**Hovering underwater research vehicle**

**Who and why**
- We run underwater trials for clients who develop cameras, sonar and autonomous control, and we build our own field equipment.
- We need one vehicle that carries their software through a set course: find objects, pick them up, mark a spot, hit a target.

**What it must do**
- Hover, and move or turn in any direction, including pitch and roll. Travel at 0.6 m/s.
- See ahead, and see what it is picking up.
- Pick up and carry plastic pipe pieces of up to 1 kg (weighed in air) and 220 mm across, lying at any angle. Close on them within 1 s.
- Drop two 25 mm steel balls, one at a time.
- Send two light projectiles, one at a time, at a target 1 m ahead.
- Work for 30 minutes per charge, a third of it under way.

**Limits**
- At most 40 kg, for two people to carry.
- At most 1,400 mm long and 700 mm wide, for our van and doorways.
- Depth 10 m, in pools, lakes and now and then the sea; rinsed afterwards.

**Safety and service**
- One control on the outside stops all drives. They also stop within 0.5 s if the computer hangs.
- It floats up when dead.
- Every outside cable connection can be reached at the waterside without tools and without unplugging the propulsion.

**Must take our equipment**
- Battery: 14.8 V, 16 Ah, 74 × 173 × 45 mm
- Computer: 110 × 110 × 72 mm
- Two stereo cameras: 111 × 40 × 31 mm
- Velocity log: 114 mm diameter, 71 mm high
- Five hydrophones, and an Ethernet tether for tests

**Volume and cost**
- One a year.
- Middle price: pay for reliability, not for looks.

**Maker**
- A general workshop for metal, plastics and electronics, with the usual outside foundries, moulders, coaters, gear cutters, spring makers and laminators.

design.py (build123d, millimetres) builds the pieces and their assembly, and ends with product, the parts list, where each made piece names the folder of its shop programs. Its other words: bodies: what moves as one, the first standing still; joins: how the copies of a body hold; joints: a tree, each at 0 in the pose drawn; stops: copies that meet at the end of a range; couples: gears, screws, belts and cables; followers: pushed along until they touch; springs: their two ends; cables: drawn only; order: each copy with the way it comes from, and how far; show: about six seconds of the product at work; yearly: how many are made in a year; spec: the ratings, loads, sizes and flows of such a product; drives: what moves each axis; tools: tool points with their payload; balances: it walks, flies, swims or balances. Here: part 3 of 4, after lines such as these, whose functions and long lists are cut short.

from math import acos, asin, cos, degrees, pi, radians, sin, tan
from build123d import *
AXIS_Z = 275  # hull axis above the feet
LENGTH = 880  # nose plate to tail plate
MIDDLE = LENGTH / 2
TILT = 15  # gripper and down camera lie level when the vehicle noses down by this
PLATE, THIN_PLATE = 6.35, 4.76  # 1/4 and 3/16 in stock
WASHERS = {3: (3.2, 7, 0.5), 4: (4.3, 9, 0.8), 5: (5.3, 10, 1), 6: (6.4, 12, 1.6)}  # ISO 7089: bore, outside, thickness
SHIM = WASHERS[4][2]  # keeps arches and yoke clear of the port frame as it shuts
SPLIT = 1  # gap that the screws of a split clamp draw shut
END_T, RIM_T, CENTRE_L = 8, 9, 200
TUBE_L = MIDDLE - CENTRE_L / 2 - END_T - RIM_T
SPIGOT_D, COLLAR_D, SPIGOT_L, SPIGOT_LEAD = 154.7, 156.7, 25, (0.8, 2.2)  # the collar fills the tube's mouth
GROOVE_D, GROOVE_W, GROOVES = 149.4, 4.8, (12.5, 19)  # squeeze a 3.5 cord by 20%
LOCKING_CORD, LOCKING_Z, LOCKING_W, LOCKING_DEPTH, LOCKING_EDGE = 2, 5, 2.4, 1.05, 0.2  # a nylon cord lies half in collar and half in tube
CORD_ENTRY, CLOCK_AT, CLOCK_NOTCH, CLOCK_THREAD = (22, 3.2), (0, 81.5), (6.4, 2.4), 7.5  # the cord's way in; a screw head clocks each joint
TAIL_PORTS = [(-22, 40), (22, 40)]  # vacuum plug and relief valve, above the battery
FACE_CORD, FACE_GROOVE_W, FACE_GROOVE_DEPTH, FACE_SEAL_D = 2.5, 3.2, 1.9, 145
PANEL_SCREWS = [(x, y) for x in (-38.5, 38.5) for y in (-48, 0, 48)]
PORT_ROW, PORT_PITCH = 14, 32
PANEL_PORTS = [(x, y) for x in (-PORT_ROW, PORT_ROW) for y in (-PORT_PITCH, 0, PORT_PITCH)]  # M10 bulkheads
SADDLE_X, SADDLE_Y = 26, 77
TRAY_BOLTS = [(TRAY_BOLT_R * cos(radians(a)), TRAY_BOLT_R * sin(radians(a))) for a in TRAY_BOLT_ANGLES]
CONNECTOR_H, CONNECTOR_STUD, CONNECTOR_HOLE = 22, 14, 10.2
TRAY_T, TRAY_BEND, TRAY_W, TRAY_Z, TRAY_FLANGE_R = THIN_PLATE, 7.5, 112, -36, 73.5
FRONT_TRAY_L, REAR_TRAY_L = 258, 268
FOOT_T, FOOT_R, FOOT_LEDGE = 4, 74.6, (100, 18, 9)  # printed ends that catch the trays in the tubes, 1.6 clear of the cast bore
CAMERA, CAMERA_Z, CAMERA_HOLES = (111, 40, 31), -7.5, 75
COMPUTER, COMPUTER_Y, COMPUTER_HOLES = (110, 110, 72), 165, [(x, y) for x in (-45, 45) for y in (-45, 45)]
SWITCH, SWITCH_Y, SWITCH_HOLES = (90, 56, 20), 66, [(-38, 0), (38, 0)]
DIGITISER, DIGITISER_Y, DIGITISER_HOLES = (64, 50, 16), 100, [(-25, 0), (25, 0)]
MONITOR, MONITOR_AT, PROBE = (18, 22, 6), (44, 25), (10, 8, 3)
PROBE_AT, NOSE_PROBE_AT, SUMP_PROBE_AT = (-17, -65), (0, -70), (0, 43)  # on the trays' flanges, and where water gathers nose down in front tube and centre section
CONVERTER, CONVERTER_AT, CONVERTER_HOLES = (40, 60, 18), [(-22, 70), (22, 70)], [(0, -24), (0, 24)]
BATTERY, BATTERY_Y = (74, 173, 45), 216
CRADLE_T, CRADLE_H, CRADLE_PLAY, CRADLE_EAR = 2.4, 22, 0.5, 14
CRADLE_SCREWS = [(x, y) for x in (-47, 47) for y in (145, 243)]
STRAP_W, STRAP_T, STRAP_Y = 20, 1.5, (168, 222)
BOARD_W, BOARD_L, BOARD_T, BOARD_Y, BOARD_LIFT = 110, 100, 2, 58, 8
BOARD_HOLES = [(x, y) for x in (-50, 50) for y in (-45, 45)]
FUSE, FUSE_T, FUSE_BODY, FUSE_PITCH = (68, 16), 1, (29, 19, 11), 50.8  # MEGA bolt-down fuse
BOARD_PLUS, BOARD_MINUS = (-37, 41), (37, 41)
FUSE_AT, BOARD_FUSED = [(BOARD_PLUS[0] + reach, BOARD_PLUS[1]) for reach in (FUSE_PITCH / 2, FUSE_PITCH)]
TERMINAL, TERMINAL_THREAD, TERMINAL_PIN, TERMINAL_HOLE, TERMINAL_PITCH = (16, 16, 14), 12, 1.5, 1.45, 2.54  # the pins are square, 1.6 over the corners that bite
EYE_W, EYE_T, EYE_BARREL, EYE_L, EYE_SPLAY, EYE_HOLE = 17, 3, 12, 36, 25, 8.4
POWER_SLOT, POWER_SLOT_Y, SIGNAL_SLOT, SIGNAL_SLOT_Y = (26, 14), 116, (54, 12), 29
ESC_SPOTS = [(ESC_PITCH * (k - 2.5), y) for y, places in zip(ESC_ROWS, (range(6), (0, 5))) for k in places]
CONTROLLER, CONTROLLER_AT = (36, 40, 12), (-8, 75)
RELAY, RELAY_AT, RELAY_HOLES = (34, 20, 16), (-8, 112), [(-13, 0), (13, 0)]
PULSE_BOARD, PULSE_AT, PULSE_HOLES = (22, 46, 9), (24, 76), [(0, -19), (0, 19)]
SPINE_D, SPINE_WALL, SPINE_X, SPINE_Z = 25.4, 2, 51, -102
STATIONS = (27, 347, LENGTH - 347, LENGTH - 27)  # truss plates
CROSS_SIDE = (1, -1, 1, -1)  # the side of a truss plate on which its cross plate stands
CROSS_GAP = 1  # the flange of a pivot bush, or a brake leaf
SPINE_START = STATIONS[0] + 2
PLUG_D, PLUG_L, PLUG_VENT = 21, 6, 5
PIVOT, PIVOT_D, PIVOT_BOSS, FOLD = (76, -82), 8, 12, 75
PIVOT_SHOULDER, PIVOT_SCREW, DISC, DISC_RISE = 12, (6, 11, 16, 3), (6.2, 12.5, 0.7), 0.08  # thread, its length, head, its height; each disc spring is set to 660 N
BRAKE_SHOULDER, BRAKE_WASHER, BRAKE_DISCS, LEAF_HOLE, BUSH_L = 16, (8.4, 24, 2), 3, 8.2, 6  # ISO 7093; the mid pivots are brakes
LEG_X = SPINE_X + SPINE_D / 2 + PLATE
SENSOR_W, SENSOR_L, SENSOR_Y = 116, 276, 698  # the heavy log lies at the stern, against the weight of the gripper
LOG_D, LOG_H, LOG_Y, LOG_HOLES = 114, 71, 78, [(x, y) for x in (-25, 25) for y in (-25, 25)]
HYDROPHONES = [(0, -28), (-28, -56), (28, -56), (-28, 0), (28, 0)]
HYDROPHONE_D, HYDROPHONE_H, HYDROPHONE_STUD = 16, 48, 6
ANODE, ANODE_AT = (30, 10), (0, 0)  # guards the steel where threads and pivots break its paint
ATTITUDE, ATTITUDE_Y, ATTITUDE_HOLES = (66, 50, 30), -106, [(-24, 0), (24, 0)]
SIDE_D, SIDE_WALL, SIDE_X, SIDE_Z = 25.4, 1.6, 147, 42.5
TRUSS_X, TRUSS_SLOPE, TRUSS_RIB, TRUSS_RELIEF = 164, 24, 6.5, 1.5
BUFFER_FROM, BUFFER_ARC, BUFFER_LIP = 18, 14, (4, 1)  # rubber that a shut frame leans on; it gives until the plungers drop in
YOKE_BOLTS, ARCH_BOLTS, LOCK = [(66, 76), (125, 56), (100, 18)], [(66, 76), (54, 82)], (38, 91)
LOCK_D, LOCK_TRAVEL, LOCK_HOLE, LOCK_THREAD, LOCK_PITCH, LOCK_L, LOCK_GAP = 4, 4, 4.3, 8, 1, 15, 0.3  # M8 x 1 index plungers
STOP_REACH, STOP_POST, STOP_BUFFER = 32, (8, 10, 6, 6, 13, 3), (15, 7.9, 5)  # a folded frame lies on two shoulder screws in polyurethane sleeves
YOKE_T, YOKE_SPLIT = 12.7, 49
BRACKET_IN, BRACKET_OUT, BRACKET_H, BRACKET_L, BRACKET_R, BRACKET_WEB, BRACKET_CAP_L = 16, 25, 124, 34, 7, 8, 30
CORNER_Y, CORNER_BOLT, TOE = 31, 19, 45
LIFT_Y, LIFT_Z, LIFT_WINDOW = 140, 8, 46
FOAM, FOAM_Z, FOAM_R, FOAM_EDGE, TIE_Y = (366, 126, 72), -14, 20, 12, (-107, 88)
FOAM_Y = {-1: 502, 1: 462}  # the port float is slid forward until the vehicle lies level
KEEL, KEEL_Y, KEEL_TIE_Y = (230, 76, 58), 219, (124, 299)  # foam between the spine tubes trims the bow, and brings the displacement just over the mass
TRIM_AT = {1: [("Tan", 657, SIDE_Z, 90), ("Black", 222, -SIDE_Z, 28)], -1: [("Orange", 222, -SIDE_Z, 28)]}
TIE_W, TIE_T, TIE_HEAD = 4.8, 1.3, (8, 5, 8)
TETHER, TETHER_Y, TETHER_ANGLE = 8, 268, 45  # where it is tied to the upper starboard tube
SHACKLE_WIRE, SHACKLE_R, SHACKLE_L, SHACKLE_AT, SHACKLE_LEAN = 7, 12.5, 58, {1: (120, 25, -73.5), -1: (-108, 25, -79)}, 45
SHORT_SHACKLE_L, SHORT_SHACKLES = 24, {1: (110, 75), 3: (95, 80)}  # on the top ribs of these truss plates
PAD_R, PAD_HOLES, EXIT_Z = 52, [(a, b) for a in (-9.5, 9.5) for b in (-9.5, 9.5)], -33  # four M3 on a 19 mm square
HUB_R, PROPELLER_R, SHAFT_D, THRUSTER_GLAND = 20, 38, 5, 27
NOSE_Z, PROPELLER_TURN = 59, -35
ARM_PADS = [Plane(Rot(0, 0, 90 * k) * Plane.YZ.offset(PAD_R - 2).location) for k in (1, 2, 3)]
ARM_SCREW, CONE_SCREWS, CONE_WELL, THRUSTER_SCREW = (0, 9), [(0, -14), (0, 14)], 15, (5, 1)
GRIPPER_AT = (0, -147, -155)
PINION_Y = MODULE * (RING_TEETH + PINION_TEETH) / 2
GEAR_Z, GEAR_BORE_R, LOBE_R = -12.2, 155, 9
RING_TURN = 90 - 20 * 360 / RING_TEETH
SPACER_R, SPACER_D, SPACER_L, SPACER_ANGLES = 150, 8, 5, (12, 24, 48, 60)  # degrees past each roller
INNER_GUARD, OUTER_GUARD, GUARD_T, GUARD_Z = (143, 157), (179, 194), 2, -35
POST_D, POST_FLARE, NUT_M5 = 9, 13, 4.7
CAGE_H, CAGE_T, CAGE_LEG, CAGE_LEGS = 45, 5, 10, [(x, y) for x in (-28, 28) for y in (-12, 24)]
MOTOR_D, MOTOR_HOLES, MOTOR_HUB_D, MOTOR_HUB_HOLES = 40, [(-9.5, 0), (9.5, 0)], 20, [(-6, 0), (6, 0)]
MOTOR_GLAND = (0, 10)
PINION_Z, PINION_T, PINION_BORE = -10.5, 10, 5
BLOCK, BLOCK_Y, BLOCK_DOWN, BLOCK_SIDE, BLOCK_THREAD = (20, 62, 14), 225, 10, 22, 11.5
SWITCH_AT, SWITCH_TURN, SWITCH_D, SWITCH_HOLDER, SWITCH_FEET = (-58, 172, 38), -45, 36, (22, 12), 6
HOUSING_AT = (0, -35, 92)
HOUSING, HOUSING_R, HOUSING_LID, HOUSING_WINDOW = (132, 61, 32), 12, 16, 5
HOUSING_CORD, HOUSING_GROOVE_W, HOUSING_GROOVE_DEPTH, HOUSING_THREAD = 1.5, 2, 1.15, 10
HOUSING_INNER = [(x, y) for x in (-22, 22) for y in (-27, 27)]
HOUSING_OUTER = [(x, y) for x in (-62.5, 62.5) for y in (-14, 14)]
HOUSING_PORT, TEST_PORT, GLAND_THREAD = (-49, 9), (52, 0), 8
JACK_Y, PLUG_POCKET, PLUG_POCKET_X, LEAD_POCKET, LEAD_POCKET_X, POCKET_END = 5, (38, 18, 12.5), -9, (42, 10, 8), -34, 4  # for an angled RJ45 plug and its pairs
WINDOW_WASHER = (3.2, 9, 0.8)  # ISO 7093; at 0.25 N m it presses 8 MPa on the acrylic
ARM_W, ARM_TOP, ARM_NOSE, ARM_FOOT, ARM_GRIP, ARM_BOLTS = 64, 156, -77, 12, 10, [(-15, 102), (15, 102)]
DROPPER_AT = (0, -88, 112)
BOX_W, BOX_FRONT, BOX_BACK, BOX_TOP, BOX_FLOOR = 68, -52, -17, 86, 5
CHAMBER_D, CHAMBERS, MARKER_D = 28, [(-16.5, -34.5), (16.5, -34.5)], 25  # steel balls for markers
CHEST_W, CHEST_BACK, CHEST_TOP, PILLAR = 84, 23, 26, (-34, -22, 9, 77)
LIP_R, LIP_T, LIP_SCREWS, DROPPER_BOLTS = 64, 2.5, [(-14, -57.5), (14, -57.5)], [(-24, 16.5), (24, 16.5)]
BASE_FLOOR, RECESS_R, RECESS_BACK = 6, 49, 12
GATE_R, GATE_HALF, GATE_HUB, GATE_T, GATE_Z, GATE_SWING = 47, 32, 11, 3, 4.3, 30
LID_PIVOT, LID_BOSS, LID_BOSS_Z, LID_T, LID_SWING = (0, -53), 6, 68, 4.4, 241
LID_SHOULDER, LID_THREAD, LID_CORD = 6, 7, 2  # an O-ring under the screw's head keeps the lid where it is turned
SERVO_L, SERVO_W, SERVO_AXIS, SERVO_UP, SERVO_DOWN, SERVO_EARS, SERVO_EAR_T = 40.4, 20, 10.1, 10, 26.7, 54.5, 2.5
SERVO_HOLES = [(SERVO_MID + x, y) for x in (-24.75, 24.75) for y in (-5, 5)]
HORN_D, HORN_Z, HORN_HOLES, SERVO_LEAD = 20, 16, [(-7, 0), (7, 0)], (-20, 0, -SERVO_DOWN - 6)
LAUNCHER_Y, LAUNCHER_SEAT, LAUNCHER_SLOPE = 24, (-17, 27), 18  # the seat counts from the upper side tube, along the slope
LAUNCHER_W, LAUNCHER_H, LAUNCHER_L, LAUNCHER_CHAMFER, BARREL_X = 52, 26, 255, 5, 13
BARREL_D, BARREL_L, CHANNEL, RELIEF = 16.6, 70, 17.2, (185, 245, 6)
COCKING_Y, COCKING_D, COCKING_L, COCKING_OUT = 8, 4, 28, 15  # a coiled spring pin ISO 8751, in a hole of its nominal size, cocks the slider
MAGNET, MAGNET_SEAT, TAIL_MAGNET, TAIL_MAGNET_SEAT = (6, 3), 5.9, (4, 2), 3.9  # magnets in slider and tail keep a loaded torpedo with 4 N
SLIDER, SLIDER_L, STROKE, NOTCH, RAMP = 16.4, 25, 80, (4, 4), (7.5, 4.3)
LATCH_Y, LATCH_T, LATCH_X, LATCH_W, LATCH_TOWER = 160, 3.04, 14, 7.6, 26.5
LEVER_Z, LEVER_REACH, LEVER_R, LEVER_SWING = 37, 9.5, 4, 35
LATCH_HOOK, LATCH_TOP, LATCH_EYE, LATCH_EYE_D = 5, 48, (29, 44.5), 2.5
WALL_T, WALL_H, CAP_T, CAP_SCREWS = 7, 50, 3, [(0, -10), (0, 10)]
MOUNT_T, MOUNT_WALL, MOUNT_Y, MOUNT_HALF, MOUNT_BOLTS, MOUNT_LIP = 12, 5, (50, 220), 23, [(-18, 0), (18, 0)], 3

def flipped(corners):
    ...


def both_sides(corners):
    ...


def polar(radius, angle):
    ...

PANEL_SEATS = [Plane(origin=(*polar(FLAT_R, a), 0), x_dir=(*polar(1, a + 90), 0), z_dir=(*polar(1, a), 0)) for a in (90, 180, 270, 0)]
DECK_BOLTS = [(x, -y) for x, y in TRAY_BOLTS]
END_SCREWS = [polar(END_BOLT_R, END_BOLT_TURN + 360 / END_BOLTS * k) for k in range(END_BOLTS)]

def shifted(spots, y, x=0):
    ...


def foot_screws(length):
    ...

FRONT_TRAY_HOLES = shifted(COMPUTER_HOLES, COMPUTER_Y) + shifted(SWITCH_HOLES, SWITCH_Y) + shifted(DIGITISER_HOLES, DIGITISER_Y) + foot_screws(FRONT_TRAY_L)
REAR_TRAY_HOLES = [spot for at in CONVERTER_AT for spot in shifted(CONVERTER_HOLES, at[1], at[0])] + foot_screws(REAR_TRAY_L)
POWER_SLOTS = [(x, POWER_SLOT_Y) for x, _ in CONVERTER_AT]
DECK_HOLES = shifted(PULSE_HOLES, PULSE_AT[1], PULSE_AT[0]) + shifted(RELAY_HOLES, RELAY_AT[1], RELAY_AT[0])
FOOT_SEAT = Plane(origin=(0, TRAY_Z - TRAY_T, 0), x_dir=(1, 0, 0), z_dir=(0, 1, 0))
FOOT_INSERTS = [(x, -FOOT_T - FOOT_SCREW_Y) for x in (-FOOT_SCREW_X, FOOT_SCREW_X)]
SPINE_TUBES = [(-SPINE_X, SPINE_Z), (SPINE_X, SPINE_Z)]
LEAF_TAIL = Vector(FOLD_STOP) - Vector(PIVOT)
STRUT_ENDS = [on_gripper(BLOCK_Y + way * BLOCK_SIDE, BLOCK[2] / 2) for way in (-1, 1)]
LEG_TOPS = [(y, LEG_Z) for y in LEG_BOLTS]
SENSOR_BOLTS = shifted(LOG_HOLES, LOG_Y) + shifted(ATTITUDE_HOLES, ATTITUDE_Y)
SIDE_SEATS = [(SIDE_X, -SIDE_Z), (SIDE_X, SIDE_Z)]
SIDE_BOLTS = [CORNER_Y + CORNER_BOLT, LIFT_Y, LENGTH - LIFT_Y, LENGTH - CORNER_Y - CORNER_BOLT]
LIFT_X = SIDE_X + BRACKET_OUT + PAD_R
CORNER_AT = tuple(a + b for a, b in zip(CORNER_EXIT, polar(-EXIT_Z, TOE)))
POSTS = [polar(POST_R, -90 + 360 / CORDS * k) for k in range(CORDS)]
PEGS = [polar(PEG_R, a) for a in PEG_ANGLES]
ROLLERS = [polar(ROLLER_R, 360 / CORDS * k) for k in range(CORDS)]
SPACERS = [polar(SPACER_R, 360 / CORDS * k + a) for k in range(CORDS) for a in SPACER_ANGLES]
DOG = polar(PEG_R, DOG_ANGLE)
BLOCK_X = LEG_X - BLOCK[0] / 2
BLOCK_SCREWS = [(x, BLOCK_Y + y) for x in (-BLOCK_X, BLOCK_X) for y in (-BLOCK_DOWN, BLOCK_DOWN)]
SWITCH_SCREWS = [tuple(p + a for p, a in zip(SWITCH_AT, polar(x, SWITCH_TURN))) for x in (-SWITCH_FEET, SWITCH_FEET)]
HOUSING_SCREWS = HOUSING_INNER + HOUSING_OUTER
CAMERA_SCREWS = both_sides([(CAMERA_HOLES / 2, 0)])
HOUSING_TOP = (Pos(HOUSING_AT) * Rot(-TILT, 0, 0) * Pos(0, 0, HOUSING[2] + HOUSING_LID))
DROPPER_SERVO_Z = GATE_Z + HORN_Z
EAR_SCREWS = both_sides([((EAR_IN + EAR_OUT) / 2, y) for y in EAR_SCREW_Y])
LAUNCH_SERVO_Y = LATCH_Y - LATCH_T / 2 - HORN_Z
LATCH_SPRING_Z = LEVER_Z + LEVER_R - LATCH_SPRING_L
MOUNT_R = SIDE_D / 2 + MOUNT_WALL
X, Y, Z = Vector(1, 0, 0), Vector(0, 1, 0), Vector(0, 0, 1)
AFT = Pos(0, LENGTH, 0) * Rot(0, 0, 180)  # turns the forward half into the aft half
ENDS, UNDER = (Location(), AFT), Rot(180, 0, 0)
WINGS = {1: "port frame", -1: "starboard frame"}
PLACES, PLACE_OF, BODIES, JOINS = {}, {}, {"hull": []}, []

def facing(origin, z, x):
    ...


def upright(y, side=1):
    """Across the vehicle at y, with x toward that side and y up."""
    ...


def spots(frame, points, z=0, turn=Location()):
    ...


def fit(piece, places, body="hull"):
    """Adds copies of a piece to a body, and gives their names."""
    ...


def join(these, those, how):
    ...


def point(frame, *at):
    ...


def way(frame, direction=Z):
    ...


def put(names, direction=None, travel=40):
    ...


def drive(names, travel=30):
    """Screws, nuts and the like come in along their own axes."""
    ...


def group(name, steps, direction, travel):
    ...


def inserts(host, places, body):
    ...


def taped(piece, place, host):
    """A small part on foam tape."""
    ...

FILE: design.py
def screwed(screw, size, frame, points, z, out=1, body="hull", washer=True, travel=30):
    """Screws or nuts that bear on a face at z, which looks along out; washers spread the load on plastics."""
    turn = Location() if out > 0 else UNDER
    steps = drive(fit(f"Washer M{size}", spots(frame, points, z, turn), body), travel) if washer else []
    return steps + drive(fit(screw, spots(frame, points, z + out * washer * WASHERS[size][2], turn), body), travel)


def bolted(screw, size, frame, points, top, bottom, body="hull", washers=(True, True)):
    """Screws with their heads at top, and locknuts at bottom."""
    out = 1 if top > bottom else -1
    return screwed(screw, size, frame, points, top, out, body, washers[0], abs(top - bottom) + 14) + screwed(f"Locknut M{size}", size, frame, points, bottom, -out, body, washers[1], 10)


def bulkheads(fittings, thickness):
    """Fittings go in from outside, and their nuts from inside."""
    return drive(fittings) + bulkhead_nuts(fittings, thickness)


def bulkhead_nuts(fittings, thickness):
    return drive(fit("Bulkhead nut", [PLACE_OF[name] * Pos(0, 0, -thickness) * UNDER for name in fittings]), 15)


# Spine: MIG welded in a jig with a ground rod through each hinge line, primed with zinc and painted twice with epoxy
spine_tubes = fit("Spine tube", spots(upright(LENGTH - SPINE_START), SPINE_TUBES))
cross_y = [y + side * (PLATE + CROSS_GAP) for y, side in zip(STATIONS, CROSS_SIDE)]
mid_cross = fit("Mid cross plate", [upright(y) for y in cross_y[1:3]])
end_cross = fit("End cross plate", [upright(y) for y in cross_y[::3]])
plugs = fit("Spine plug", [place for end in ENDS for place in spots(end * upright(SPINE_START + PLUG_L - 1), SPINE_TUBES)])
saddle_frames = [Pos(0, MIDDLE + y, SPINE_Z + SPINE_D / 2) for y in (-SADDLE_Y, SADDLE_Y)]
saddles = fit("Saddle", saddle_frames)
lugs = [fit("Leg lug", [end * facing((side * (LEG_X - PLATE / 2), 0, 0), X, Y) for end, side in zip(ENDS, (s, -s))]) for s in (-1, 1)]
SENSORS = Pos(0, SENSOR_Y, SPINE_Z - SPINE_D / 2 - PLATE)
shelf = fit("Sensor plate", SENSORS)
join(spine_tubes, mid_cross + end_cross + saddles + shelf, "weld")
for k in (0, 1):
    join([spine_tubes[k]], lugs[k] + [plugs[k], plugs[3 - k]], "weld")
ORDER = put(mid_cross[:1]) + put(spine_tubes, -Y, 560) + put(mid_cross[1:], Y, 330) + put(end_cross[:1], -Y) + put(end_cross[1:], Y) + drive(plugs, 15)
ORDER += put(saddles, Z) + put(shelf, -Z) + put(lugs[0], -X) + put(lugs[1], X)
ORDER += drive(fit("Vent screw", [PLACE_OF[name] * Pos(0, 0, PLUG_L) for name in plugs]))  # in sealant, after welding: the tubes stay dry and buoyant

# Legs, sensors and the keel float
leg_frames = {side: facing((side * (LEG_X + PLATE / 2), 0, 0), X, Y) for side in WINGS}
outward = {1: Location(), -1: UNDER}
for end, piece in zip(ENDS, ("Gripper strut", "Rear leg")):
    for side, frame in leg_frames.items():
        ORDER += put(fit(piece, end * frame), way(end, side * X))
        ORDER += drive(fit("Screw M5x12", spots(end * frame, LEG_TOPS, side * PLATE / 2, outward[side])))
LOG, ATTITUDE_UNIT = spots(SENSORS, [(0, LOG_Y), (0, ATTITUDE_Y)], 0, UNDER)
hydrophones = fit("Hydrophone", spots(SENSORS, HYDROPHONES, 0, UNDER))
ORDER += drive(fit("Velocity log", LOG) + fit("Attitude unit", ATTITUDE_UNIT) + hydrophones + fit("Anode", spots(SENSORS, [ANODE_AT], 0, UNDER)))
ORDER += drive(fit("Screw M5x12", spots(SENSORS, SENSOR_BOLTS, PLATE)))
leaves, fold_stops = {side: [] for side in WINGS}, {side: [] for side in WINGS}
for side in WINGS:
    for y, s in zip(cross_y[1:3], CROSS_SIDE[1:3]):
        seat = facing((side * PIVOT[0], y - s * PLATE / 2, PIVOT[1]), -s * Y, (side * LEAF_TAIL.X, 0, LEAF_TAIL.Y))
        post_seat = seat * Pos(LEAF_TAIL.length, 0)
        post, buffer = fit("Stop post", post_seat), fit("Stop buffer", post_seat * Pos(0, 0, CROSS_GAP + (PLATE - STOP_BUFFER[2]) / 2))
        inner, outer = fit("Brake leaf", [seat, seat * Pos(0, 0, CROSS_GAP + PLATE)])
        join(buffer, post, "press")
        leaves[side].append(inner)
        fold_stops[side] += buffer
        ORDER += group(post[0], put(post) + put([outer], s * Y, 20) + put(buffer, s * Y, 20) + put([inner], s * Y, 20), -s * Y, 15)
keel = fit("Keel float", facing((0, KEEL_Y, SPINE_Z + SPINE_D / 2), -Z, Y))
keel_ties = fit("Keel tie", [upright(y) for y in KEEL_TIE_Y])
join(keel_ties, keel + spine_tubes, "tie")
ORDER += drive(keel, 60) + [{"put": keel_ties, "in_place": "tied"}]

# Hull: centre section and its panels
CENTRE = upright(MIDDLE)
TOP, STARBOARD, BOTTOM, PORT = PANELS = [CENTRE * seat.location for seat in PANEL_SEATS]
centre = fit("Centre section", CENTRE)
hull = put(centre) + drive(fit("Panel seal", [panel * Pos(0, 0, -FACE_GROOVE_DEPTH / 2) for panel in PANELS]))
FITTINGS = [("Depth sensor", "Main switch", "Stop connector", "Ethernet connector", "Blanking plug", "Servo connector"),  # each kind has its own key
            ("Connector", "Camera connector", "Connector", "Connector", "Connector", "Connector"),
            ("Coaxial connector", "Coaxial connector", "Coaxial connector", "Serial connector", "Coaxial connector", "Coaxial connector"),
            ("Connector", "Servo connector", "Connector", "Connector", "Serial connector", "Connector")]
for k, (panel, pieces) in enumerate(zip(PANELS, FITTINGS), 1):
    cover = fit("Cable panel", panel)
    steps, fittings = put(cover), []
    for piece, place in zip(pieces, spots(panel, PANEL_PORTS, PLATE)):
        if piece == "Main switch":
            MAIN_PORT, main_switch = place, fit(piece, place) + fit("Main knob", place, "main knob")
            steps += drive(main_switch) + bulkhead_nuts(main_switch[:1], PLATE)
        else:
            fittings += fit(piece, place)
    steps += bulkheads(fittings, PLATE)
    if panel is BOTTOM:
        SUMP_PROBE = panel * Pos(*SUMP_PROBE_AT) * UNDER
        steps += taped("Leak probe", SUMP_PROBE, cover)
    hull += group(f"panel {k}", steps, way(panel), 30) + drive(fit("Screw M4x16", spots(panel, PANEL_SCREWS, PLATE)))

# Trays
POWER = Pos(0, MIDDLE + CENTRE_L / 2 + SPIGOT_L, 0)
COMPUTING = AFT * POWER
TRAY_UNDER = TRAY_Z - TRAY_T

FLANGES = [frame * upright(TRAY_T, -1) for frame in (COMPUTING, POWER)]
trays = fit("Computer tray", COMPUTING) + fit("Power tray", POWER)
hull += put(trays[:1], -Y) + put(trays[1:], Y) + drive(fit("Screw M4x10", [place for frame in FLANGES for place in spots(frame, TRAY_BOLTS)]), 15)
PROBES, MONITOR_SEAT = [frame * Pos(*PROBE_AT) for frame in FLANGES], COMPUTING * Pos(*MONITOR_AT, TRAY_Z)
hull += taped("Leak probe", PROBES[0], trays[:1]) + taped("Leak probe", PROBES[1], trays[1:]) + taped("Hull monitor", MONITOR_SEAT, trays[:1])
edgings = fit("Signal slot edging", COMPUTING * Pos(0, SIGNAL_SLOT_Y, TRAY_Z)) + fit("Power slot edging", spots(POWER, POWER_SLOTS, TRAY_Z))
hull += put(edgings, Z, 15)
hull += drive(fit("Digitiser", COMPUTING * Pos(0, DIGITISER_Y, TRAY_UNDER) * UNDER))
hull += drive([name for piece, at in zip(("Converter 12 V", "Converter 7 V"), CONVERTER_AT) for name in fit(piece, POWER * Pos(*at, TRAY_UNDER) * UNDER)])
hull += drive(fit("Screw M3x10", spots(COMPUTING, shifted(DIGITISER_HOLES, DIGITISER_Y), TRAY_Z) + spots(POWER, REAR_TRAY_HOLES[:4], TRAY_Z)))
hull += drive(fit("Computer", COMPUTING * Pos(0, COMPUTER_Y, TRAY_Z)) + fit("Ethernet switch", COMPUTING * Pos(0, SWITCH_Y, TRAY_Z)))
hull += drive(fit("Screw M3x10", spots(COMPUTING, FRONT_TRAY_HOLES[:6], TRAY_UNDER, UNDER)))
HOLDER, FOOT = COMPUTING * upright(FRONT_TRAY_L + FOOT_T), POWER * upright(REAR_TRAY_L + FOOT_T)
NOSE_CAMERA, NOSE_PROBE = HOLDER * Pos(0, CAMERA_Z, -CAMERA[2]) * Rot(0, 180, 0), HOLDER * Pos(*NOSE_PROBE_AT, FOOT_T)
holder, foot = fit("Camera holder", HOLDER), fit("Tray foot", FOOT)
steps = put(holder) + inserts(holder, spots(HOLDER * FOOT_SEAT.location, FOOT_INSERTS), "hull") + put(fit("Stereo camera", NOSE_CAMERA) + fit("Camera glass", NOSE_CAMERA), -Y)
steps += taped("Leak probe", NOSE_PROBE, holder)
hull += group("nose camera", steps + drive(fit("Screw M4x10", spots(HOLDER, both_sides([(CAMERA_HOLES / 2, CAMERA_Z)]), FOOT_T))), -Y, 40)
hull += group("tray foot", put(foot) + inserts(foot, spots(FOOT * FOOT_SEAT.location, FOOT_INSERTS), "hull"), Y, 40)
hull += drive(fit("Screw M3x10", spots(COMPUTING, foot_screws(FRONT_TRAY_L), TRAY_Z) + spots(POWER, foot_screws(REAR_TRAY_L), TRAY_Z)))
BOARD, CRADLE, DECK = POWER * Pos(0, BOARD_Y, TRAY_Z + BOARD_LIFT), POWER * Pos(0, 0, TRAY_Z), POWER * Rot(0, 180, 0)
TERMINAL_TOP = BOARD * Pos(0, 0, BOARD_T + TERMINAL[2])
EYES = [TERMINAL_TOP * Pos(*BOARD_PLUS, FUSE_T) * Rot(0, 0, 180 + EYE_SPLAY), TERMINAL_TOP * Pos(*BOARD_MINUS, 0) * Rot(0, 0, 180 - EYE_SPLAY)]
power_board, terminals = fit("Power board", BOARD), fit("Terminal", spots(BOARD, [BOARD_PLUS, BOARD_FUSED, BOARD_MINUS], BOARD_T))
join(terminals, power_board, "press")
hull += drive(fit("Short standoff", spots(BOARD, BOARD_HOLES, -BOARD_LIFT))) + group("power board", put(power_board) + drive(terminals), Z, 40)
hull += drive(fit("Screw M3x6", spots(BOARD, BOARD_HOLES, BOARD_T))) + drive(fit("Main fuse", TERMINAL_TOP * Pos(*FUSE_AT))) + drive(fit("Cable eye", EYES))
hull += drive(fit("Screw M8x12", [eye * Pos(0, 0, EYE_T) for eye in EYES] + [TERMINAL_TOP * Pos(*BOARD_FUSED, FUSE_T)]))
deck = fit("Controller deck", DECK)
controllers = fit("Speed controller", spots(DECK, ESC_SPOTS, TRAY_Z)) + fit("Gripper controller", DECK * Pos(*CONTROLLER_AT, TRAY_Z))
join(controllers, deck, "glue")  # thermal adhesive; the deck's flange is bedded in heat-sink paste
RELAY_SEAT = DECK * Pos(*RELAY_AT, TRAY_Z)
steps = put(deck) + drive(controllers + fit("Pulse board", DECK * Pos(*PULSE_AT, TRAY_Z)) + fit("Brake relay", RELAY_SEAT)) + drive(fit("Screw M3x10", spots(DECK, DECK_HOLES, TRAY_UNDER, UNDER)))
hull += group("controller deck", steps, Z, 60) + drive(fit("Screw M4x10", spots(FLANGES[1], DECK_BOLTS)), 15)
cradle, battery = fit("Battery cradle", CRADLE), fit("Battery", CRADLE * Pos(0, BATTERY_Y, CRADLE_T))
straps = fit("Battery strap", [CRADLE * upright(y) for y in STRAP_Y])
join(straps, battery, "tie")
hull += drive(cradle) + screwed("Screw M3x8", 3, CRADLE, CRADLE_SCREWS, CRADLE_T, travel=12) + drive(battery) + [{"put": straps, "in_place": "threaded"}]  # it lifts out to be charged

# Tubes and ends
for end, plate_name in zip(ENDS, ("Nose plate", "Tail plate")):
    out, face, rim = way(end, -Y), end * upright(0), end * upright(END_T, -1)
    inner_rings = fit("Tube seal", [end * upright(MIDDLE - CENTRE_L / 2 - g) for g in GROOVES])
    outer_rings = fit("Tube seal", [rim * Pos(0, 0, RIM_T + g) for g in GROOVES])
    tube, flange, plate = fit("Hull tube", rim * Pos(0, 0, RIM_T)), fit("End flange", rim), fit(plate_name, face)
    join(inner_rings, tube + centre, "press")  # the rings only grip; the locking cords take the 570 N at which the relief valve opens
    join(outer_rings, tube + flange, "press")
    hull += drive(fit("Button screw M3x6", end * upright(MIDDLE - CENTRE_L / 2) * Pos(*CLOCK_AT)), 10)
    hull += put(inner_rings[:1], out, 330) + put(inner_rings[1:], out, 330) + put(tube, out, 330)
    steps = put(flange) + drive(fit("Button screw M3x6", rim * Pos(*CLOCK_AT, RIM_T)), 10) + drive(outer_rings[:1]) + drive(outer_rings[1:]) + put(fit("End seal", rim * Pos(0, 0, FACE_GROOVE_DEPTH / 2)), out)
    if plate_name == "Nose plate":
        sealant, window = fit("Window sealant", face), fit("Nose window", face)
        keepers = fit("Window keeper", [face * Pos(0, 0, -END_T) * Rot(0, 0, turn) for turn in (0, 180)])
        join(sealant, window + plate, "glue")
        steps += group("glazed plate", put(plate) + [{"put": sealant, "in_place": "poured"}] + drive(window) + put(keepers[:1], Z) + put(keepers[1:], -Z), out, 40)
    else:
        steps += put(plate, out)
    steps += drive(fit("Button screw M4x16", spots(face, END_SCREWS)))
    if plate_name == "Tail plate":
        steps += bulkheads([name for piece, place in zip(("Vacuum plug", "Relief valve"), spots(face, TAIL_PORTS)) for name in fit(piece, place)], END_T)
    hull += group(plate_name.lower(), steps, out, 60)
    hull += [{"put": fit("Locking cord", [rim * Pos(0, 0, RIM_T + z) for z in (LOCKING_Z, TUBE_L - LOCKING_Z)]), "in_place": "threaded"}]
ORDER += group("hull", hull, Z, 120)
for frame in saddle_frames:
    ORDER += screwed("Screw M6x16", 6, frame, both_sides([(SADDLE_X, 0)]), 0, -1)

# Side frames: the plates are bonded to the tubes while they hang on the spine's own pivots, which sets their spacing; then the frames come off to be fitted out
THRUSTERS, trusses, buffers = {}, {}, {}
PORT_SLOPE = Pos(SIDE_X, LAUNCHER_Y, SIDE_Z) * Rot(0, LAUNCHER_SLOPE, 0)
MOUNTS = [PORT_SLOPE * upright(y) for y in MOUNT_Y]


def thruster(name, frame, wing, hand):
    THRUSTERS[name] = frame, fit("Thruster stator", frame, wing), fit("Thruster rotor", frame, name)
    bearings = fit("Thruster bearing", [frame * Pos(0, 0, 14), frame * Pos(0, 0, -11) * UNDER], wing)
    heads = spots(frame, CONE_SCREWS, NOSE_Z - CONE_WELL) + [frame * face.location * Pos(*ARM_SCREW, -THRUSTER_SCREW[1]) for face in ARM_PADS]
    unit = fit("Thruster body", frame, wing) + fit("Thruster screw", heads, wing) + THRUSTERS[name][1] + bearings + THRUSTERS[name][2] + fit("Right propeller" if hand > 0 else "Left propeller", frame, name)
    return put(unit, way(frame, -X)) + screwed("Screw M3x12", 3, frame * Plane.YZ.location, PAD_HOLES, PAD_R + BRACKET_WEB, body=wing, travel=14)


def launcher_mount(frame):
    wing, across = WINGS[1], frame * Plane.YZ.location
    mount, cap = fit("Launcher mount", frame, wing), fit("Mount cap", frame, wing)
    steps = put(mount) + inserts(mount, [frame * Pos(*LAUNCHER_SEAT) * Plane.ZX.location, *spots(across, MOUNT_BOLTS, -SPLIT / 2)], wing)
    return group(mount[0], steps, way(frame, -X), 30) + put(cap, way(frame, X), 30) + screwed("Screw M3x25", 3, across, MOUNT_BOLTS, MOUNT_R, body=wing)


def pivots(eyes, screw, shoulder, under_head, discs):
    """Shoulder screws through truss and cross plates, drawn up by locknuts on nested disc springs."""
    steps = drive(fit(screw, [eye * UNDER * Pos(0, 0, PLATE + under_head - shoulder) for eye in eyes]), 30)
    for k in range(discs):
        steps += drive(fit("Disc spring", [eye * Pos(0, 0, CROSS_GAP + PLATE + k * DISC[2]) for eye in eyes]), 12)
    return steps + drive(fit("Locknut M6", [eye * Pos(0, 0, CROSS_GAP + PLATE + discs * DISC[2] + DISC_RISE) for eye in eyes]), 12)


for side, wing in WINGS.items():
    plates = trusses[side] = fit("Truss plate", [upright(y, side) for y in STATIONS], wing)
    tubes = fit("Side tube", spots(upright(MIDDLE, side), SIDE_SEATS), wing)
    join(tubes, plates, "glue")
    eyes = [Pos(side * PIVOT[0], 0, PIVOT[1]) * upright(y + s * PLATE / 2, -s) for y, s in zip(STATIONS, CROSS_SIDE)]
    bushes = fit("Pivot bush", eyes[::3], wing) + fit("Plain bush", [eye * Pos(0, 0, -(PLATE + BUSH_L) / 2) for eye in eyes[1:3]], wing)
    for bush, plate in zip(bushes, plates[::3] + plates[1:3]):
        join([bush], [plate], "press")
    steps = put(plates[1:2]) + put(tubes, -Y, 530)
    steps += put(plates[2:3], Y, 340) + put(plates[:1], -Y) + put(plates[3:], Y) + drive(bushes, 12)
    buffers[side] = fit("Frame buffer", [upright(y, side) * Rot(0, 0, BUFFER_FROM) for y in STATIONS[1:3]], wing)
    for buffer, plate in zip(buffers[side], plates[1:3]):
        join([buffer], [plate], "glue")
    steps += put(buffers[side], way(upright(0, side), -Vector(polar(1, BUFFER_FROM + BUFFER_ARC / 2))), 15)
    for frame in MOUNTS if side > 0 else []:
        steps += launcher_mount(frame)
    for end, y, label in ((1, 0, "fore"), (-1, LENGTH, "aft")):
        name = f"{wing.split()[0]} {label}"
        lift = facing((side * SIDE_X, y + end * LIFT_Y + side * BRACKET_L / 2, 0), -side * Y, side * X)
        corner = facing((side * SIDE_X, y + end * CORNER_Y, 0), end * Y, side * X)
        toed = facing((side * CORNER_AT[0], y + end * CORNER_AT[1], 0), (side * cos(radians(TOE)), end * sin(radians(TOE)), 0), (-side * sin(radians(TOE)), end * cos(radians(TOE)), 0))
        steps += group(f"{name} lift", put(fit("Lift bracket", lift, wing)) + thruster(f"{name} lift", facing((side * LIFT_X, y + end * LIFT_Y, LIFT_Z), Z, -side * X), wing, side * end), side * X, 40)
        steps += group(f"{name} drive", put(fit("Corner bracket", corner, wing)) + thruster(f"{name} drive", toed, wing, side * end), side * X, 40)
    steps += put(fit("Bracket cap", [place for y in SIDE_BOLTS for place in spots(upright(y, side), SIDE_SEATS)], wing), -side * X, 20)
    inboard = facing((side * SIDE_X, 0, 0), -side * X, Y)
    steps += bolted("Screw M4x50", 4, inboard, [(y, z) for y in SIDE_BOLTS for z in (-SIDE_Z, SIDE_Z)], BRACKET_IN, -BRACKET_OUT, wing)
    foam, ties = fit("Float", facing((side * TRUSS_X, FOAM_Y[side], FOAM_Z), side * X, Y), wing), fit("Float tie", [upright(FOAM_Y[side] + y, side) for y in TIE_Y], wing)
    join(ties, foam + tubes, "tie")
    for colour, y, z, angle in TRIM_AT[side]:
        seat = Pos(side * SIDE_X, y, z) * Rot(0, side * (angle - 90), 0) * Rot(0, 0, 90)
        foam += fit(f"{colour} trim float", seat * Pos(0, 0, SIDE_D / 2), wing)
        ties += fit("Trim tie", seat * Plane.YZ.location, wing)
        join(ties[-1:], [foam[-1], tubes[z > 0]], "tie")
    steps += drive(foam) + [{"put": ties, "in_place": "tied"}]
    ORDER += group(wing, steps, side * X, 120)
    ORDER += pivots(eyes[::3], "Pivot screw", PIVOT_SHOULDER, 0, 1)
    ORDER += drive(fit("Brake washer", [eye * UNDER * Pos(0, 0, PLATE + CROSS_GAP) for eye in eyes[1:3]]), 12)
    ORDER += pivots(eyes[1:3], "Brake screw", BRAKE_SHOULDER, CROSS_GAP + BRAKE_WASHER[2], BRAKE_DISCS)
TETHER_TIE = Pos(-SIDE_X, 0, SIDE_Z) * upright(TETHER_Y) * Rot(0, 0, TETHER_ANGLE - 90)
tether_tie = fit("Tether tie", TETHER_TIE, WINGS[-1])
join(tether_tie, tubes[1:], "tie")
ORDER += [{"put": tether_tie, "in_place": "tied"}]

# Arches and yoke ride on the starboard frame; three plungers lock the port frame to them
YOKE, NOSE_TRUSS = upright(STATIONS[0] + PLATE / 2 + SHIM), upright(STATIONS[0] - PLATE / 2)
PINS, lock_pins = {}, []
for k, (y, behind) in enumerate(zip(STATIONS[1:], (False, True, False)), 1):
    out, turn = (-1, UNDER) if behind else (1, Location())
    joint = upright(y) * Pos(0, 0, out * PLATE / 2)
    ORDER += drive(fit("Washer M4", spots(joint, flipped(ARCH_BOLTS), 0, turn), WINGS[-1]), 5) + put(fit("Arch", joint * Pos(0, 0, out * SHIM - PLATE * behind), WINGS[-1]), Z)
    ORDER += bolted("Button screw M4x20", 4, joint, flipped(ARCH_BOLTS), PLATE + SHIM * (not behind), -PLATE - SHIM * behind, WINGS[-1], (False, False))
    lock = PINS[f"plunger {k}"] = joint * Pos(*LOCK) * turn * Pos(0, 0, LOCK_GAP)
    lock_pins += fit("Plunger", lock, f"plunger {k}")
    steps = put(fit("Plunger body", lock, WINGS[-1]) + lock_pins[-1:]) + put(fit("Thin nut M8x1", lock * Pos(0, 0, SHIM + PLATE - LOCK_GAP), WINGS[-1]), way(lock, -Z), 20)
    ORDER += group(f"lock {k}", steps, way(lock), 20)
for side, wing in WINGS.items():
    ORDER += drive(fit("Washer M4", spots(NOSE_TRUSS, [(side * x, z) for x, z in YOKE_BOLTS], -PLATE, UNDER), wing), 5)
steps = put(fit("Camera yoke", YOKE, WINGS[-1])) + put(fit("Camera arm", Location(), WINGS[-1]), Z)
ORDER += group("camera yoke", steps + bolted("Screw M4x35", 4, YOKE, ARM_BOLTS, 0, -YOKE_T - ARM_FOOT, WINGS[-1]), Z, 80)
ORDER += put(fit("Yoke cheek", YOKE, WINGS[1]), Z, 80)
for side, wing in WINGS.items():
    bolts = [(side * x, z) for x, z in YOKE_BOLTS]
    ORDER += drive(fit("Fender washer", spots(NOSE_TRUSS, bolts), wing)) + bolted("Button screw M4x30", 4, NOSE_TRUSS, bolts, 1.2, -PLATE - SHIM - YOKE_T, wing, (False, True))

# Lifting shackles
for side, wing in WINGS.items():
    hung = [("Long shackle", SHACKLE_L, 0, facing(SHACKLE_AT[side], X, Vector(0, *polar(1, SHACKLE_LEAN)).cross(X)), -Y, -SHACKLE_LEAN)]
    hung += [("Short shackle", SHORT_SHACKLE_L, k, facing((side * x, STATIONS[k], z), X, Y), Y, 90) for k, (x, z) in SHORT_SHACKLES.items()]
    for piece, length, k, frame, direction, swing in hung:
        bow = fit(piece, frame, wing)
        join(bow, [trusses[side][k]], "linked")
        ORDER += [put(bow, direction, length + 20)[0] | {"turn": {"at": point(frame), "axis": list(X), "angle": swing}}]
        ORDER += drive(fit("Screw M6x35", frame * Pos(SHACKLE_R + 4, length, 0) * Rot(0, 90, 0), wing), 36)

# Down camera
DOWN_CAMERA, wing = Pos(HOUSING_AT) * Rot(-TILT, 0, 0), WINGS[-1]
lens = DOWN_CAMERA * Pos(0, 0, HOUSING[2] - CAMERA[2]) * UNDER
steps = put(fit("Housing lid", DOWN_CAMERA * Pos(0, 0, HOUSING[2]), wing))
steps += drive(fit("Camera gland", spots(HOUSING_TOP, [HOUSING_PORT]), wing) + fit("Test plug", spots(HOUSING_TOP, [TEST_PORT]), wing))
steps += drive(fit("Stereo camera", lens, wing) + fit("Camera glass", lens, wing))  # plugged in, then screwed to the lid, which cools it
steps += drive(fit("Sealing screw", spots(HOUSING_TOP, CAMERA_SCREWS), wing))
case = put(fit("Camera housing", DOWN_CAMERA, wing)) + drive(fit("Housing seal", DOWN_CAMERA * Pos(0, 0, HOUSING[2] - HOUSING_GROOVE_DEPTH / 2), wing))
steps += group("camera case", case, way(lens), 40) + drive(fit("Screw M3x25", spots(HOUSING_TOP, HOUSING_OUTER), wing))
steps += drive(fit("Housing seal", DOWN_CAMERA * Pos(0, 0, HOUSING_GROOVE_DEPTH / 2) * UNDER, wing)) + drive(fit("Housing window", DOWN_CAMERA * UNDER, wing))
steps += drive(fit("Window washer", spots(DOWN_CAMERA, HOUSING_SCREWS, -HOUSING_WINDOW, UNDER), wing))
steps += drive(fit("Button screw M3x12", spots(DOWN_CAMERA, HOUSING_SCREWS, -HOUSING_WINDOW - WINDOW_WASHER[2], UNDER), wing))
ORDER += group("down camera", steps, way(lens), 60) + screwed("Screw M3x35", 3, HOUSING_TOP, HOUSING_INNER, ARM_GRIP, body=wing, travel=45)

# Dropper
DROPPER = Pos(DROPPER_AT)
DROPPER_SERVO, LID = DROPPER * facing((0, 0, DROPPER_SERVO_Z), -Z, -X), DROPPER * Pos(*LID_PIVOT, BOX_TOP)
dropper = fit("Dropper body", DROPPER, wing)
dropper_servo = fit("Servo case", DROPPER_SERVO, wing) + fit("Servo horn", DROPPER_SERVO, "dropper gate")
steps = put(dropper) + inserts(dropper, [LID, *spots(DROPPER, EAR_SCREWS, CHEST_TOP)], wing) + put(dropper_servo, Z, 70) + screwed("Tapping screw", 3, DROPPER_SERVO, SERVO_HOLES, 0, -1, wing)
steps += put(fit("Dropper gate", DROPPER * Pos(0, 0, GATE_Z), "dropper gate"), -Z) + drive(fit("Button screw M3x6", spots(DROPPER, HORN_HOLES, GATE_Z - GATE_T, UNDER), "dropper gate"))
steps += put(fit("Dropper base", DROPPER, wing), -Z) + bolted("Screw M3x20", 3, DROPPER, LIP_SCREWS, BOX_FLOOR + LIP_T, -BASE_FLOOR, wing)
MARKERS = spots(DROPPER, CHAMBERS, GATE_Z + MARKER_D / 2)
steps += drive([name for k, frame in enumerate(MARKERS, 1) for name in fit("Marker", frame, f"marker {k}")], 90)
dropper_lid, lid_spring = fit("Dropper lid", DROPPER, "dropper lid"), fit("Friction ring", LID * Pos(0, 0, (LID_T + LID_SHOULDER) / 2), wing)
steps += put(dropper_lid, Z, 60) + drive(lid_spring) + drive(fit("Lid screw", LID, wing))
ORDER += group("dropper", steps, -Y, 60) + bolted("Screw M4x60", 4, DROPPER, DROPPER_BOLTS, ARM_TOP - DROPPER_AT[2], -BASE_FLOOR, wing)
ORDER += screwed("Screw M3x25", 3, DROPPER, EAR_SCREWS, ARM_TOP - DROPPER_AT[2], body=wing)

# Launcher
LAUNCHER, wing = PORT_SLOPE * Pos(LAUNCHER_SEAT[0], 0, LAUNCHER_SEAT[1] + LAUNCHER_H / 2), WINGS[1]
LAUNCH_SERVO, CAP = LAUNCHER * facing((0, LAUNCH_SERVO_Y, LEVER_Z), Y, X), LAUNCHER * upright(LAUNCHER_L, -1)
launcher = fit("Launcher body", LAUNCHER, wing)
launch_servo = fit("Servo case", LAUNCH_SERVO, wing) + fit("Servo horn", LAUNCH_SERVO, "launcher lever")
steps = put(launcher) + put(launch_servo, way(LAUNCHER), 60) + screwed("Tapping screw", 3, LAUNCH_SERVO, SERVO_HOLES, SERVO_EAR_T, body=wing, travel=10)
lever = fit("Launcher lever", LAUNCH_SERVO * Pos(0, 0, HORN_Z), "launcher lever")
steps += drive(lever) + drive(fit("Button screw M3x6", spots(LAUNCH_SERVO, HORN_HOLES, HORN_Z + LATCH_T), "launcher lever"))
SHOTS, magnets = {}, {}
for k, side in enumerate((1, -1), 1):
    slider = fit("Slider", LAUNCHER * Pos(side * BARREL_X, BARREL_L + STROKE, 0), f"slider {k}")
    pin = fit("Latch pin", LAUNCHER * upright(LATCH_Y, side), f"latch {k}")
    spring = fit("Launch spring", LAUNCHER * Pos(side * BARREL_X, 0, 0) * upright(LAUNCHER_L), wing)
    hold = fit("Latch spring", LAUNCHER * Pos(side * LATCH_EYE[0], LATCH_Y, LATCH_SPRING_Z), wing)
    SHOTS[k] = side, slider[0], pin[0], spring[0], hold[0]
    magnets[k] = fit("Magnet", PLACE_OF[slider[0]] * upright(MAGNET[1]), f"slider {k}")
    join(magnets[k], slider, "press")
    steps += group(slider[0], put(slider) + drive(magnets[k], 10), Y, 110)
    cocking = fit("Cocking pin", PLACE_OF[slider[0]] * Pos(side * (SLIDER / 2 + COCKING_OUT - COCKING_L), COCKING_Y, 0) * Rot(0, side * 90, 0), f"slider {k}")
    join(cocking, slider, "press")
    steps += drive(cocking, 20)
    steps += put(pin, way(LAUNCHER)) + put(spring, Y, 90) + put(hold, way(LAUNCHER, side * X))
for piece, frame in (("Launcher cap", CAP), ("Muzzle plate", LAUNCHER * upright(0))):
    steps += drive(fit(piece, frame, wing)) + drive(fit("Tapping screw", spots(frame, CAP_SCREWS, CAP_T), wing))
ORDER += group("launcher", steps, way(LAUNCHER), 60) + screwed("Screw M3x30", 3, LAUNCHER, [(0, y) for y in MOUNT_Y], LAUNCHER_H / 2, body=wing, travel=35)
for k, (side, *_) in SHOTS.items():
    frame = LAUNCHER * Pos(side * BARREL_X, 0, 0) * upright(BARREL_L + STROKE)
    torpedo = fit("Torpedo", frame, f"torpedo {k}")
    magnets[k] += fit("Tail magnet", frame * Pos(0, 0, TAIL_MAGNET[1]) * UNDER, f"torpedo {k}")
    join(magnets[k][1:], torpedo, "press")
    ORDER += group(torpedo[0], put(torpedo) + drive(magnets[k][1:], 10), -Y, 160)

# Gripper
GRIPPER = Pos(GRIPPER_AT) * Rot(-TILT, 0, 0)
RING = GRIPPER * Rot(0, 0, RING_TURN) * Pos(0, 0, GEAR_Z)
PINION_AXIS = GRIPPER * Pos(0, PINION_Y, 0)
MOTOR = PINION_AXIS * Pos(0, 0, CAGE_H - CAGE_T)
STOP_SWITCH = GRIPPER * Pos(SWITCH_AT) * Rot(0, 0, SWITCH_TURN) * Rot(90, 0, 0)
up, down = way(GRIPPER), way(GRIPPER, -Z)
gripper_plate = fit("Gripper plate", GRIPPER)
gripper = put(gripper_plate) + drive(fit("Strut block", [GRIPPER * Pos(side * BLOCK_X, BLOCK_Y, 0) * Rot(0, 0, 90 - 90 * side) for side in WINGS]))
gripper += drive(fit("Screw M5x16", spots(GRIPPER, BLOCK_SCREWS, -PLATE, UNDER)))
pegs = fit("Stop peg", spots(GRIPPER, PEGS, -PLATE, UNDER))
gripper += screwed("Button screw M4x12", 4, GRIPPER, PEGS, 0) + drive(pegs)
gripper_motor = fit("Gripper motor", MOTOR) + fit("Gripper rotor", MOTOR, "pinion")
steps = put(fit("Motor cage", PINION_AXIS)) + put(gripper_motor, down, 50) + screwed("Screw M3x10", 3, PINION_AXIS, MOTOR_HOLES, CAGE_H)
gripper += group("gripper motor", steps, up, 40) + bolted("Screw M4x60", 4, PINION_AXIS, CAGE_LEGS, -PLATE, CAGE_H, washers=(False, True))
switch_holder, stop_switch = fit("Switch holder", STOP_SWITCH), fit("Stop switch", STOP_SWITCH) + fit("Stop knob", STOP_SWITCH, "stop knob")
steps = put(switch_holder) + inserts(switch_holder, spots(GRIPPER, SWITCH_SCREWS, 0, UNDER), "hull") + put(stop_switch, way(STOP_SWITCH))
gripper += group("stop switch", steps + drive(fit("Screw M3x10", STOP_SWITCH * Plane.ZX.offset(SWITCH_D / 2 + 4).location)), up, 60)
gripper += drive(fit("Button screw M3x12", spots(GRIPPER, SWITCH_SCREWS, -PLATE, UNDER)))
ROLLER_AXES = spots(RING, ROLLERS, -GEAR_Z)
rollers = [name for k, frame in enumerate(ROLLER_AXES, 1) for name in fit("Roller", frame, f"roller {k}")]
for name, (x, y) in zip(rollers, ROLLERS):
    gripper += put([name], way(RING, Vector(-x, -y, 0).normalized()), 20)
ring_gear, dog = fit("Ring gear", RING, "ring"), fit("Stop peg", spots(RING, [DOG]), "ring")
dog_buffer = fit("Stop buffer", spots(RING, [DOG]), "ring")
join(dog_buffer, dog, "press")
steps = put(ring_gear) + screwed("Button screw M4x12", 4, RING, [DOG], -PLATE, -1, "ring") + drive(dog) + drive(dog_buffer)
steps += put(fit("Guard spacer", spots(RING, SPACERS, -PLATE - SPACER_L), "ring"), down) + drive(fit("Inner guard", RING * Pos(0, 0, -PLATE - SPACER_L) * UNDER, "ring"))
steps += drive(fit("Button screw M3x12", spots(RING, SPACERS, -PLATE - SPACER_L - GUARD_T, UNDER), "ring"))
gripper += group("ring", steps, down, 40) + drive(fit("Roller axle", spots(RING, ROLLERS), "ring"))
pinion = fit("Pinion", PINION_AXIS * Pos(0, 0, PINION_Z), "pinion")
gripper += put(pinion, down) + screwed("Screw M3x16", 3, PINION_AXIS, MOTOR_HUB_HOLES, PINION_Z - PINION_T, -1, "pinion")

steps = put(fit("Outer guard", GRIPPER * Pos(0, 0, GUARD_Z - GUARD_T))) + screwed("Screw M5x45", 5, GRIPPER, POSTS, GUARD_Z - GUARD_T, -1, travel=55)
steps += drive(fit("Cord post", spots(GRIPPER, POSTS, GUARD_Z)), 55) + drive(fit("Nut M5", spots(GRIPPER, POSTS, -PLATE - NUT_M5)))
gripper += group("cord posts", steps, down, 60) + drive(fit("Locknut M5", spots(GRIPPER, POSTS)))
ORDER += group("gripper", gripper, way(GRIPPER, -Y), 100)
ORDER += drive([name for side, frame in leg_frames.items() for name in fit("Screw M5x16", spots(frame, STRUT_ENDS, side * PLATE / 2, outward[side]))])


# ---------------------------------------------------------------- cables
# Rails
#   14.8 V 220 A  battery, 240 A -> two 35 mm2 leads with anti-spark plugs -> 320 A terminals and a 250 A fuse -> power board, shunts and current monitor
#   14.8 V 210 A  drive rail, switched on the power board -> nine 30 A fuses and XT60 outlets -> 2.5 mm2 pairs -> nine controllers
#   7.4 V 10 A    drive rail -> 15 A fuse, XT30 outlet -> converter -> pulse board -> two servos, 3.5 A each at stall
#   12 V 10 A     main switch's transistor -> 15 A fuse, XT30 outlet -> converter -> computer 60 W, Ethernet switch 20 W, velocity log 3 W, attitude unit 1 W
#   48 V 0.3 A    the switch's booster -> both cameras, over their Ethernet leads
#   5 V 1 A       the computer's USB -> digitiser, pulse board and hull monitor
#   3.3 V 0.01 A  the computer's I2C header -> depth sensor
# Loads and inputs
#   eight thrusters, 24 A each   speed controllers 1 to 8 -> side panels -> three-core 6.3 mm leads along the frames' hinge lines
#   speed controllers            one pulse lead each from the pulse board; the rotors' positions are read from back EMF
#   gripper motor, 12 A          gripper controller -> brake relay -> starboard panel -> three-core 6.3 mm lead; no encoder. The controller forces a current vector
#                                round, as for a stepper, so it pulls at standstill too: 12 A give 0.5 N m where the cords ask 0.31 at most, and 5 A hold
#                                a pipe with 0.21 where they ask 0.14. It counts from the open stop, and has a USB lead to the computer
#   brake relay, 0.12 A          its own outlet on the power board, switched with the drive rail. At rest it parts the gripper motor from its controller and shorts
#                                the windings: 0.6 N m s at the ring, so the cords open it at 260 deg/s at most, and it meets the buffer with 0.2 J
#   dropper and launcher servos  pulse board -> top and port panels -> 5 mm leads
#   stop switch                  top panel -> comparator on the power board; more than 10 ohm in its loop, as with a flooded plug, cuts all eleven drives
#   heartbeat                    the computer's control loop toggles a core of the power board's I2C lead at 100 Hz; without it (boot, hang, shutdown, lead off) the
#                                drive rail is off within 0.2 s. The computer reads the rail from the gripper controller, and after a stop waits to be armed anew
#   main switch                  top panel -> power board; off, it leaves no rail live, so that the hull is closed, pumped down and carried cold
#   five hydrophones             bottom panel -> coaxial leads -> digitiser
#   velocity log, attitude unit  bottom and port panels -> the computer's serial ports; the heading comes from gyros, set at launch, so steel and currents don't pull it
#   depth sensor, power board    I2C leads to the computer, whose fan is part of it
#   hull monitor, four probes    I2C lead to the computer, which surfaces on water or a lost vacuum, and shuts down at 60 C
#   down camera                  eight-pole connector on the starboard panel -> switch
#   tether                       Ethernet connector on the top panel -> switch; it is fitted for tests only
CABLES = []
MOTOR_LEAD, SIGNAL_LEAD, COAXIAL, CAMERA_LEAD, BATTERY_LEAD = 6.3, 5, 3, 7, 11
JACKET, LATEX, YELLOW, NAVY = "black rubber", "#1e1c1b rubber", "#e2bb1e rubber", "#1d2f4a rubber"


def lead(d, finish, *runs):
    """A cable along runs of (body, corners); each corner is rounded as widely as its neighbours allow."""
    bodies, corners = zip(*[(body, Vector(corner)) for body, run in runs for corner in run])
    legs = [b - a for a, b in zip(corners, corners[1:])]
    turns = [0, *[tan(radians(a.get_angle(b)) / 2) + 0.001 for a, b in zip(legs, legs[1:])], 0]
    radii = [leg.length / (a + b or 1) for leg, a, b in zip(legs, turns, turns[1:])]
    through = [(bodies[0], corners[0], legs[0])]
    for k in range(1, len(legs)):
        back = turns[k] * min(radii[k - 1], radii[k])
        through += [(bodies[k], corners[k] - legs[k - 1].normalized() * back, legs[k - 1]), (bodies[k], corners[k] + legs[k].normalized() * back, legs[k])]
    through += [(bodies[-1], corners[-1], legs[-1])]
    through = through[:1] + [b for a, b in zip(through, through[1:]) if (b[1] - a[1]).length > 1]
    CABLES.append({"d": d, "finish": finish, "through": [[body, point(Pos(at)), way(Location(), heading.normalized())] for body, at, heading in through]})


def tail(place, reach):
    """The straight run in which a cable leaves a socket."""
    return [place.position, (place * Pos(0, 0, reach)).position]


def port(panel, across, y):
    return panel * Pos(across, MIDDLE - y, PLATE)


def plug(bulkhead_port, reach=22):
    return tail(bulkhead_port * Pos(0, 0, CONNECTOR_H), reach)[::-1]


def stud(bulkhead_port, reach=36):
    return tail(bulkhead_port * Pos(0, 0, -CONNECTOR_STUD) * UNDER, reach)


SIDE_PANELS, FORE, AFTER, ROW = {1: PORT, -1: STARBOARD}, MIDDLE - PORT_PITCH, MIDDLE + PORT_PITCH, PORT_ROW
MOTOR_PORTS = []

# Thruster leads hang in a loop under the lower side tube, and follow the hinge line to the centre section
THRUSTER_ROUTES = {"drive": (ROW, [(196, 96, -76), (178, 98, -112), (112, 104, -84), (106, 160, -66), (106, 356, -66)]),
                   "lift": (-ROW, [(170, 86, 46), (172, 84, -92), (116, 92, -92), (113, 160, -65), (113, 356, -65)])}
for name, (frame, _, _) in THRUSTERS.items():
    beam, end, kind = name.split()
    side, aft = (1 if beam == "port" else -1), end == "aft"
    z, route = THRUSTER_ROUTES[kind]
    there = lambda x, y, z: Vector(side * x, LENGTH - y if aft else y, z)
    gland = min(((frame * Pos(*polar(HUB_R, a), THRUSTER_GLAND)).position for a in (-45, 45)), key=lambda at: (at - there(*route[0])).length)
    MOTOR_PORTS.append(port(SIDE_PANELS[side], side * z, AFTER if aft else FORE))
    lead(MOTOR_LEAD, JACKET, (WINGS[side], [gland] + [there(*corner) for corner in route]), ("hull", [there(120, 448, -66), there(128, 448, z - 6), *plug(MOTOR_PORTS[-1], 24)]))

# Leads from the spine and the gripper
MOTOR_PORTS.append(port(STARBOARD, ROW, MIDDLE))
ATTITUDE_PORT, LAUNCHER_PORT, CAMERA_PORT = port(PORT, ROW, MIDDLE), port(PORT, -ROW, MIDDLE), port(STARBOARD, -ROW, MIDDLE)
DROPPER_PORT, STOP_PORT, LOG_PORT = port(TOP, ROW, FORE), port(TOP, -ROW, FORE), port(BOTTOM, ROW, AFTER)
HYDROPHONE_PORTS = [port(BOTTOM, x, y) for x, y in ((-ROW, AFTER), (-ROW, MIDDLE), (ROW, MIDDLE), (-ROW, FORE), (ROW, FORE))]
lead(MOTOR_LEAD, JACKET, ("hull", [*tail(MOTOR * Pos(*MOTOR_GLAND, 0), 34), (-43, 80, -121), (-43, 312, -121), (-50, 352, -134), (-92, 420, -134), (-92, 440, -84), (-127, 440, -48), *plug(MOTOR_PORTS[-1])]))
lead(SIGNAL_LEAD, JACKET, ("hull", [*tail(ATTITUDE_UNIT * Pos(0, ATTITUDE[1] / 2, ATTITUDE[2] / 2) * Rot(-90, 0, 0), 40), (78, 476, -128), (84, 440, -74), (126, 418, -52), *plug(ATTITUDE_PORT)]))
lead(SIGNAL_LEAD, JACKET, ("hull", [(LOG * Pos(*polar(LOG_D / 2, 76), 40)).position, *plug(LOG_PORT, 56.7)]))
for k, ((x, y), bulkhead_port) in enumerate(zip(HYDROPHONES, HYDROPHONE_PORTS)):
    lane = (0, -4, 4, -8, 8)[k]
    lead(COAXIAL, JACKET, ("hull", [*tail(SENSORS * Pos(x, y, HYDROPHONE_STUD), 11.5), (lane, 606, -105.5), (lane, 520, -105.5), (lane, 490, -130), *plug(bulkhead_port, 26)]))
lead(4, JACKET, ("hull", [*tail(STOP_SWITCH * Pos(0, 0, -11) * Rot(0, 0, 135) * Pos(SWITCH_D / 2, 0, 0) * Rot(0, 90, 0), 50), (-96, 150, -88), (-92, 300, -70), (-94, 310, -10), (-88, 240, 30),
                          (-90, 245, 105), (-24, 300, 142), (96, 380, 118), (44, 408, 186), *plug(STOP_PORT, 66)]))

# Leads from the tools; their bows are the slack for folding
lead(SIGNAL_LEAD, JACKET, (WINGS[1], [*tail(LAUNCH_SERVO * Pos(SERVO_LEAD) * UNDER, 26), (98, 106, 104), (112, 112, -52), (120, 180, -58), (120, 356, -58)]),
     ("hull", [(114, 478, -62), (128, 476, -20), *plug(LAUNCHER_PORT)]))
lead(SIGNAL_LEAD, JACKET, (WINGS[-1], [*tail(DROPPER_SERVO * Pos(SERVO_LEAD) * UNDER, 20), (-38, -70, 188)]),
     ("hull", [(-46, 90, 238), (-26, 220, 172), (-14, 262, 96), (-50, 256, 76), (-92, 254, 122), (-24, 290, 262), *plug(DROPPER_PORT, 140)]))
WRAP = [(-128, 58, 153), (-145, 70, 131)]
lead(CAMERA_LEAD, JACKET, (WINGS[-1], [*plug(HOUSING_TOP * Pos(*HOUSING_PORT, 0), 42)[::-1], (-100, 38, 186), *WRAP, (-184, 92, 60), (-181, 97, -100), (-124, 112, -98), (-120, 165, -63), (-120, 356, -63)]),
     ("hull", [(-122, 480, -62), (-128, 480, 6), *plug(CAMERA_PORT, 24)]))
lead(14, JACKET, (WINGS[-1], WRAP))  # taped in-line plug
in_lid = lambda *corners: (WINGS[-1], [(DOWN_CAMERA * Pos(x, y, HOUSING[2] + z)).position for x, y, z in corners])
lead(11, "grey plastic", in_lid((6, JACK_Y, 6), (-16, JACK_Y, 6)))  # angled RJ45 plug
for y in (-2.7, -0.9, 0.9, 2.7):  # the cable's jacket ends in the gland's potting, and its four pairs run on
    gland_x, lane = HOUSING_PORT[0], HOUSING_PORT[1] + y
    lead(1.8, "white plastic", in_lid((gland_x, lane, LEAD_POCKET[2]), (gland_x, lane, 1.5), (-28, lane, 1.5), (-16, JACK_Y + y, 5)))

# Tether: a dark tail, a moulded splice, and a bight tied to the starboard frame that takes the pull
BIGHT = [(TETHER_TIE * Pos(0, (SIDE_D + TETHER) / 2, z)).position for z in (-38, -5, 5, 34)]
ETHERNET_PORT, SPLICE = port(TOP, ROW, AFTER), [(-176, 390, 205), (-226, 385, 183)]
lead(TETHER, NAVY, ("hull", [*tail(ETHERNET_PORT * Pos(0, 0, 2 * CONNECTOR_H), 60), (-92, 410, 242), (-148, 393, 217), SPLICE[0]]))
lead(16, "dark grey rubber", ("hull", SPLICE))
lead(TETHER, YELLOW, ("hull", [SPLICE[1], (-276, 380, 160)]),
     (WINGS[-1], [(-272, 350, 66), (-186, 312, 88), *BIGHT, (-232, 250, 120), (-262, 240, -10), (-262, 120, -124)]),
     ("hull", [(-262, -40, 6 - AXIS_Z), (-262, -120, 6 - AXIS_Z)]))

# The starboard float's ties keep their tails
for y, corners in zip(TIE_Y, ([(-310, 104), (-324, 125)], [(-286, 96), (-296, 126)])):
    head = (SIDE_D / 2 - TRUSS_X - FOAM[2], FOAM_Z + FOAM[1] / 2 + TIE_HEAD[1])
    lead(TIE_T, "black plastic", (WINGS[-1], [(x, FOAM_Y[-1] + y, z) for x, z in (head, *corners)]))
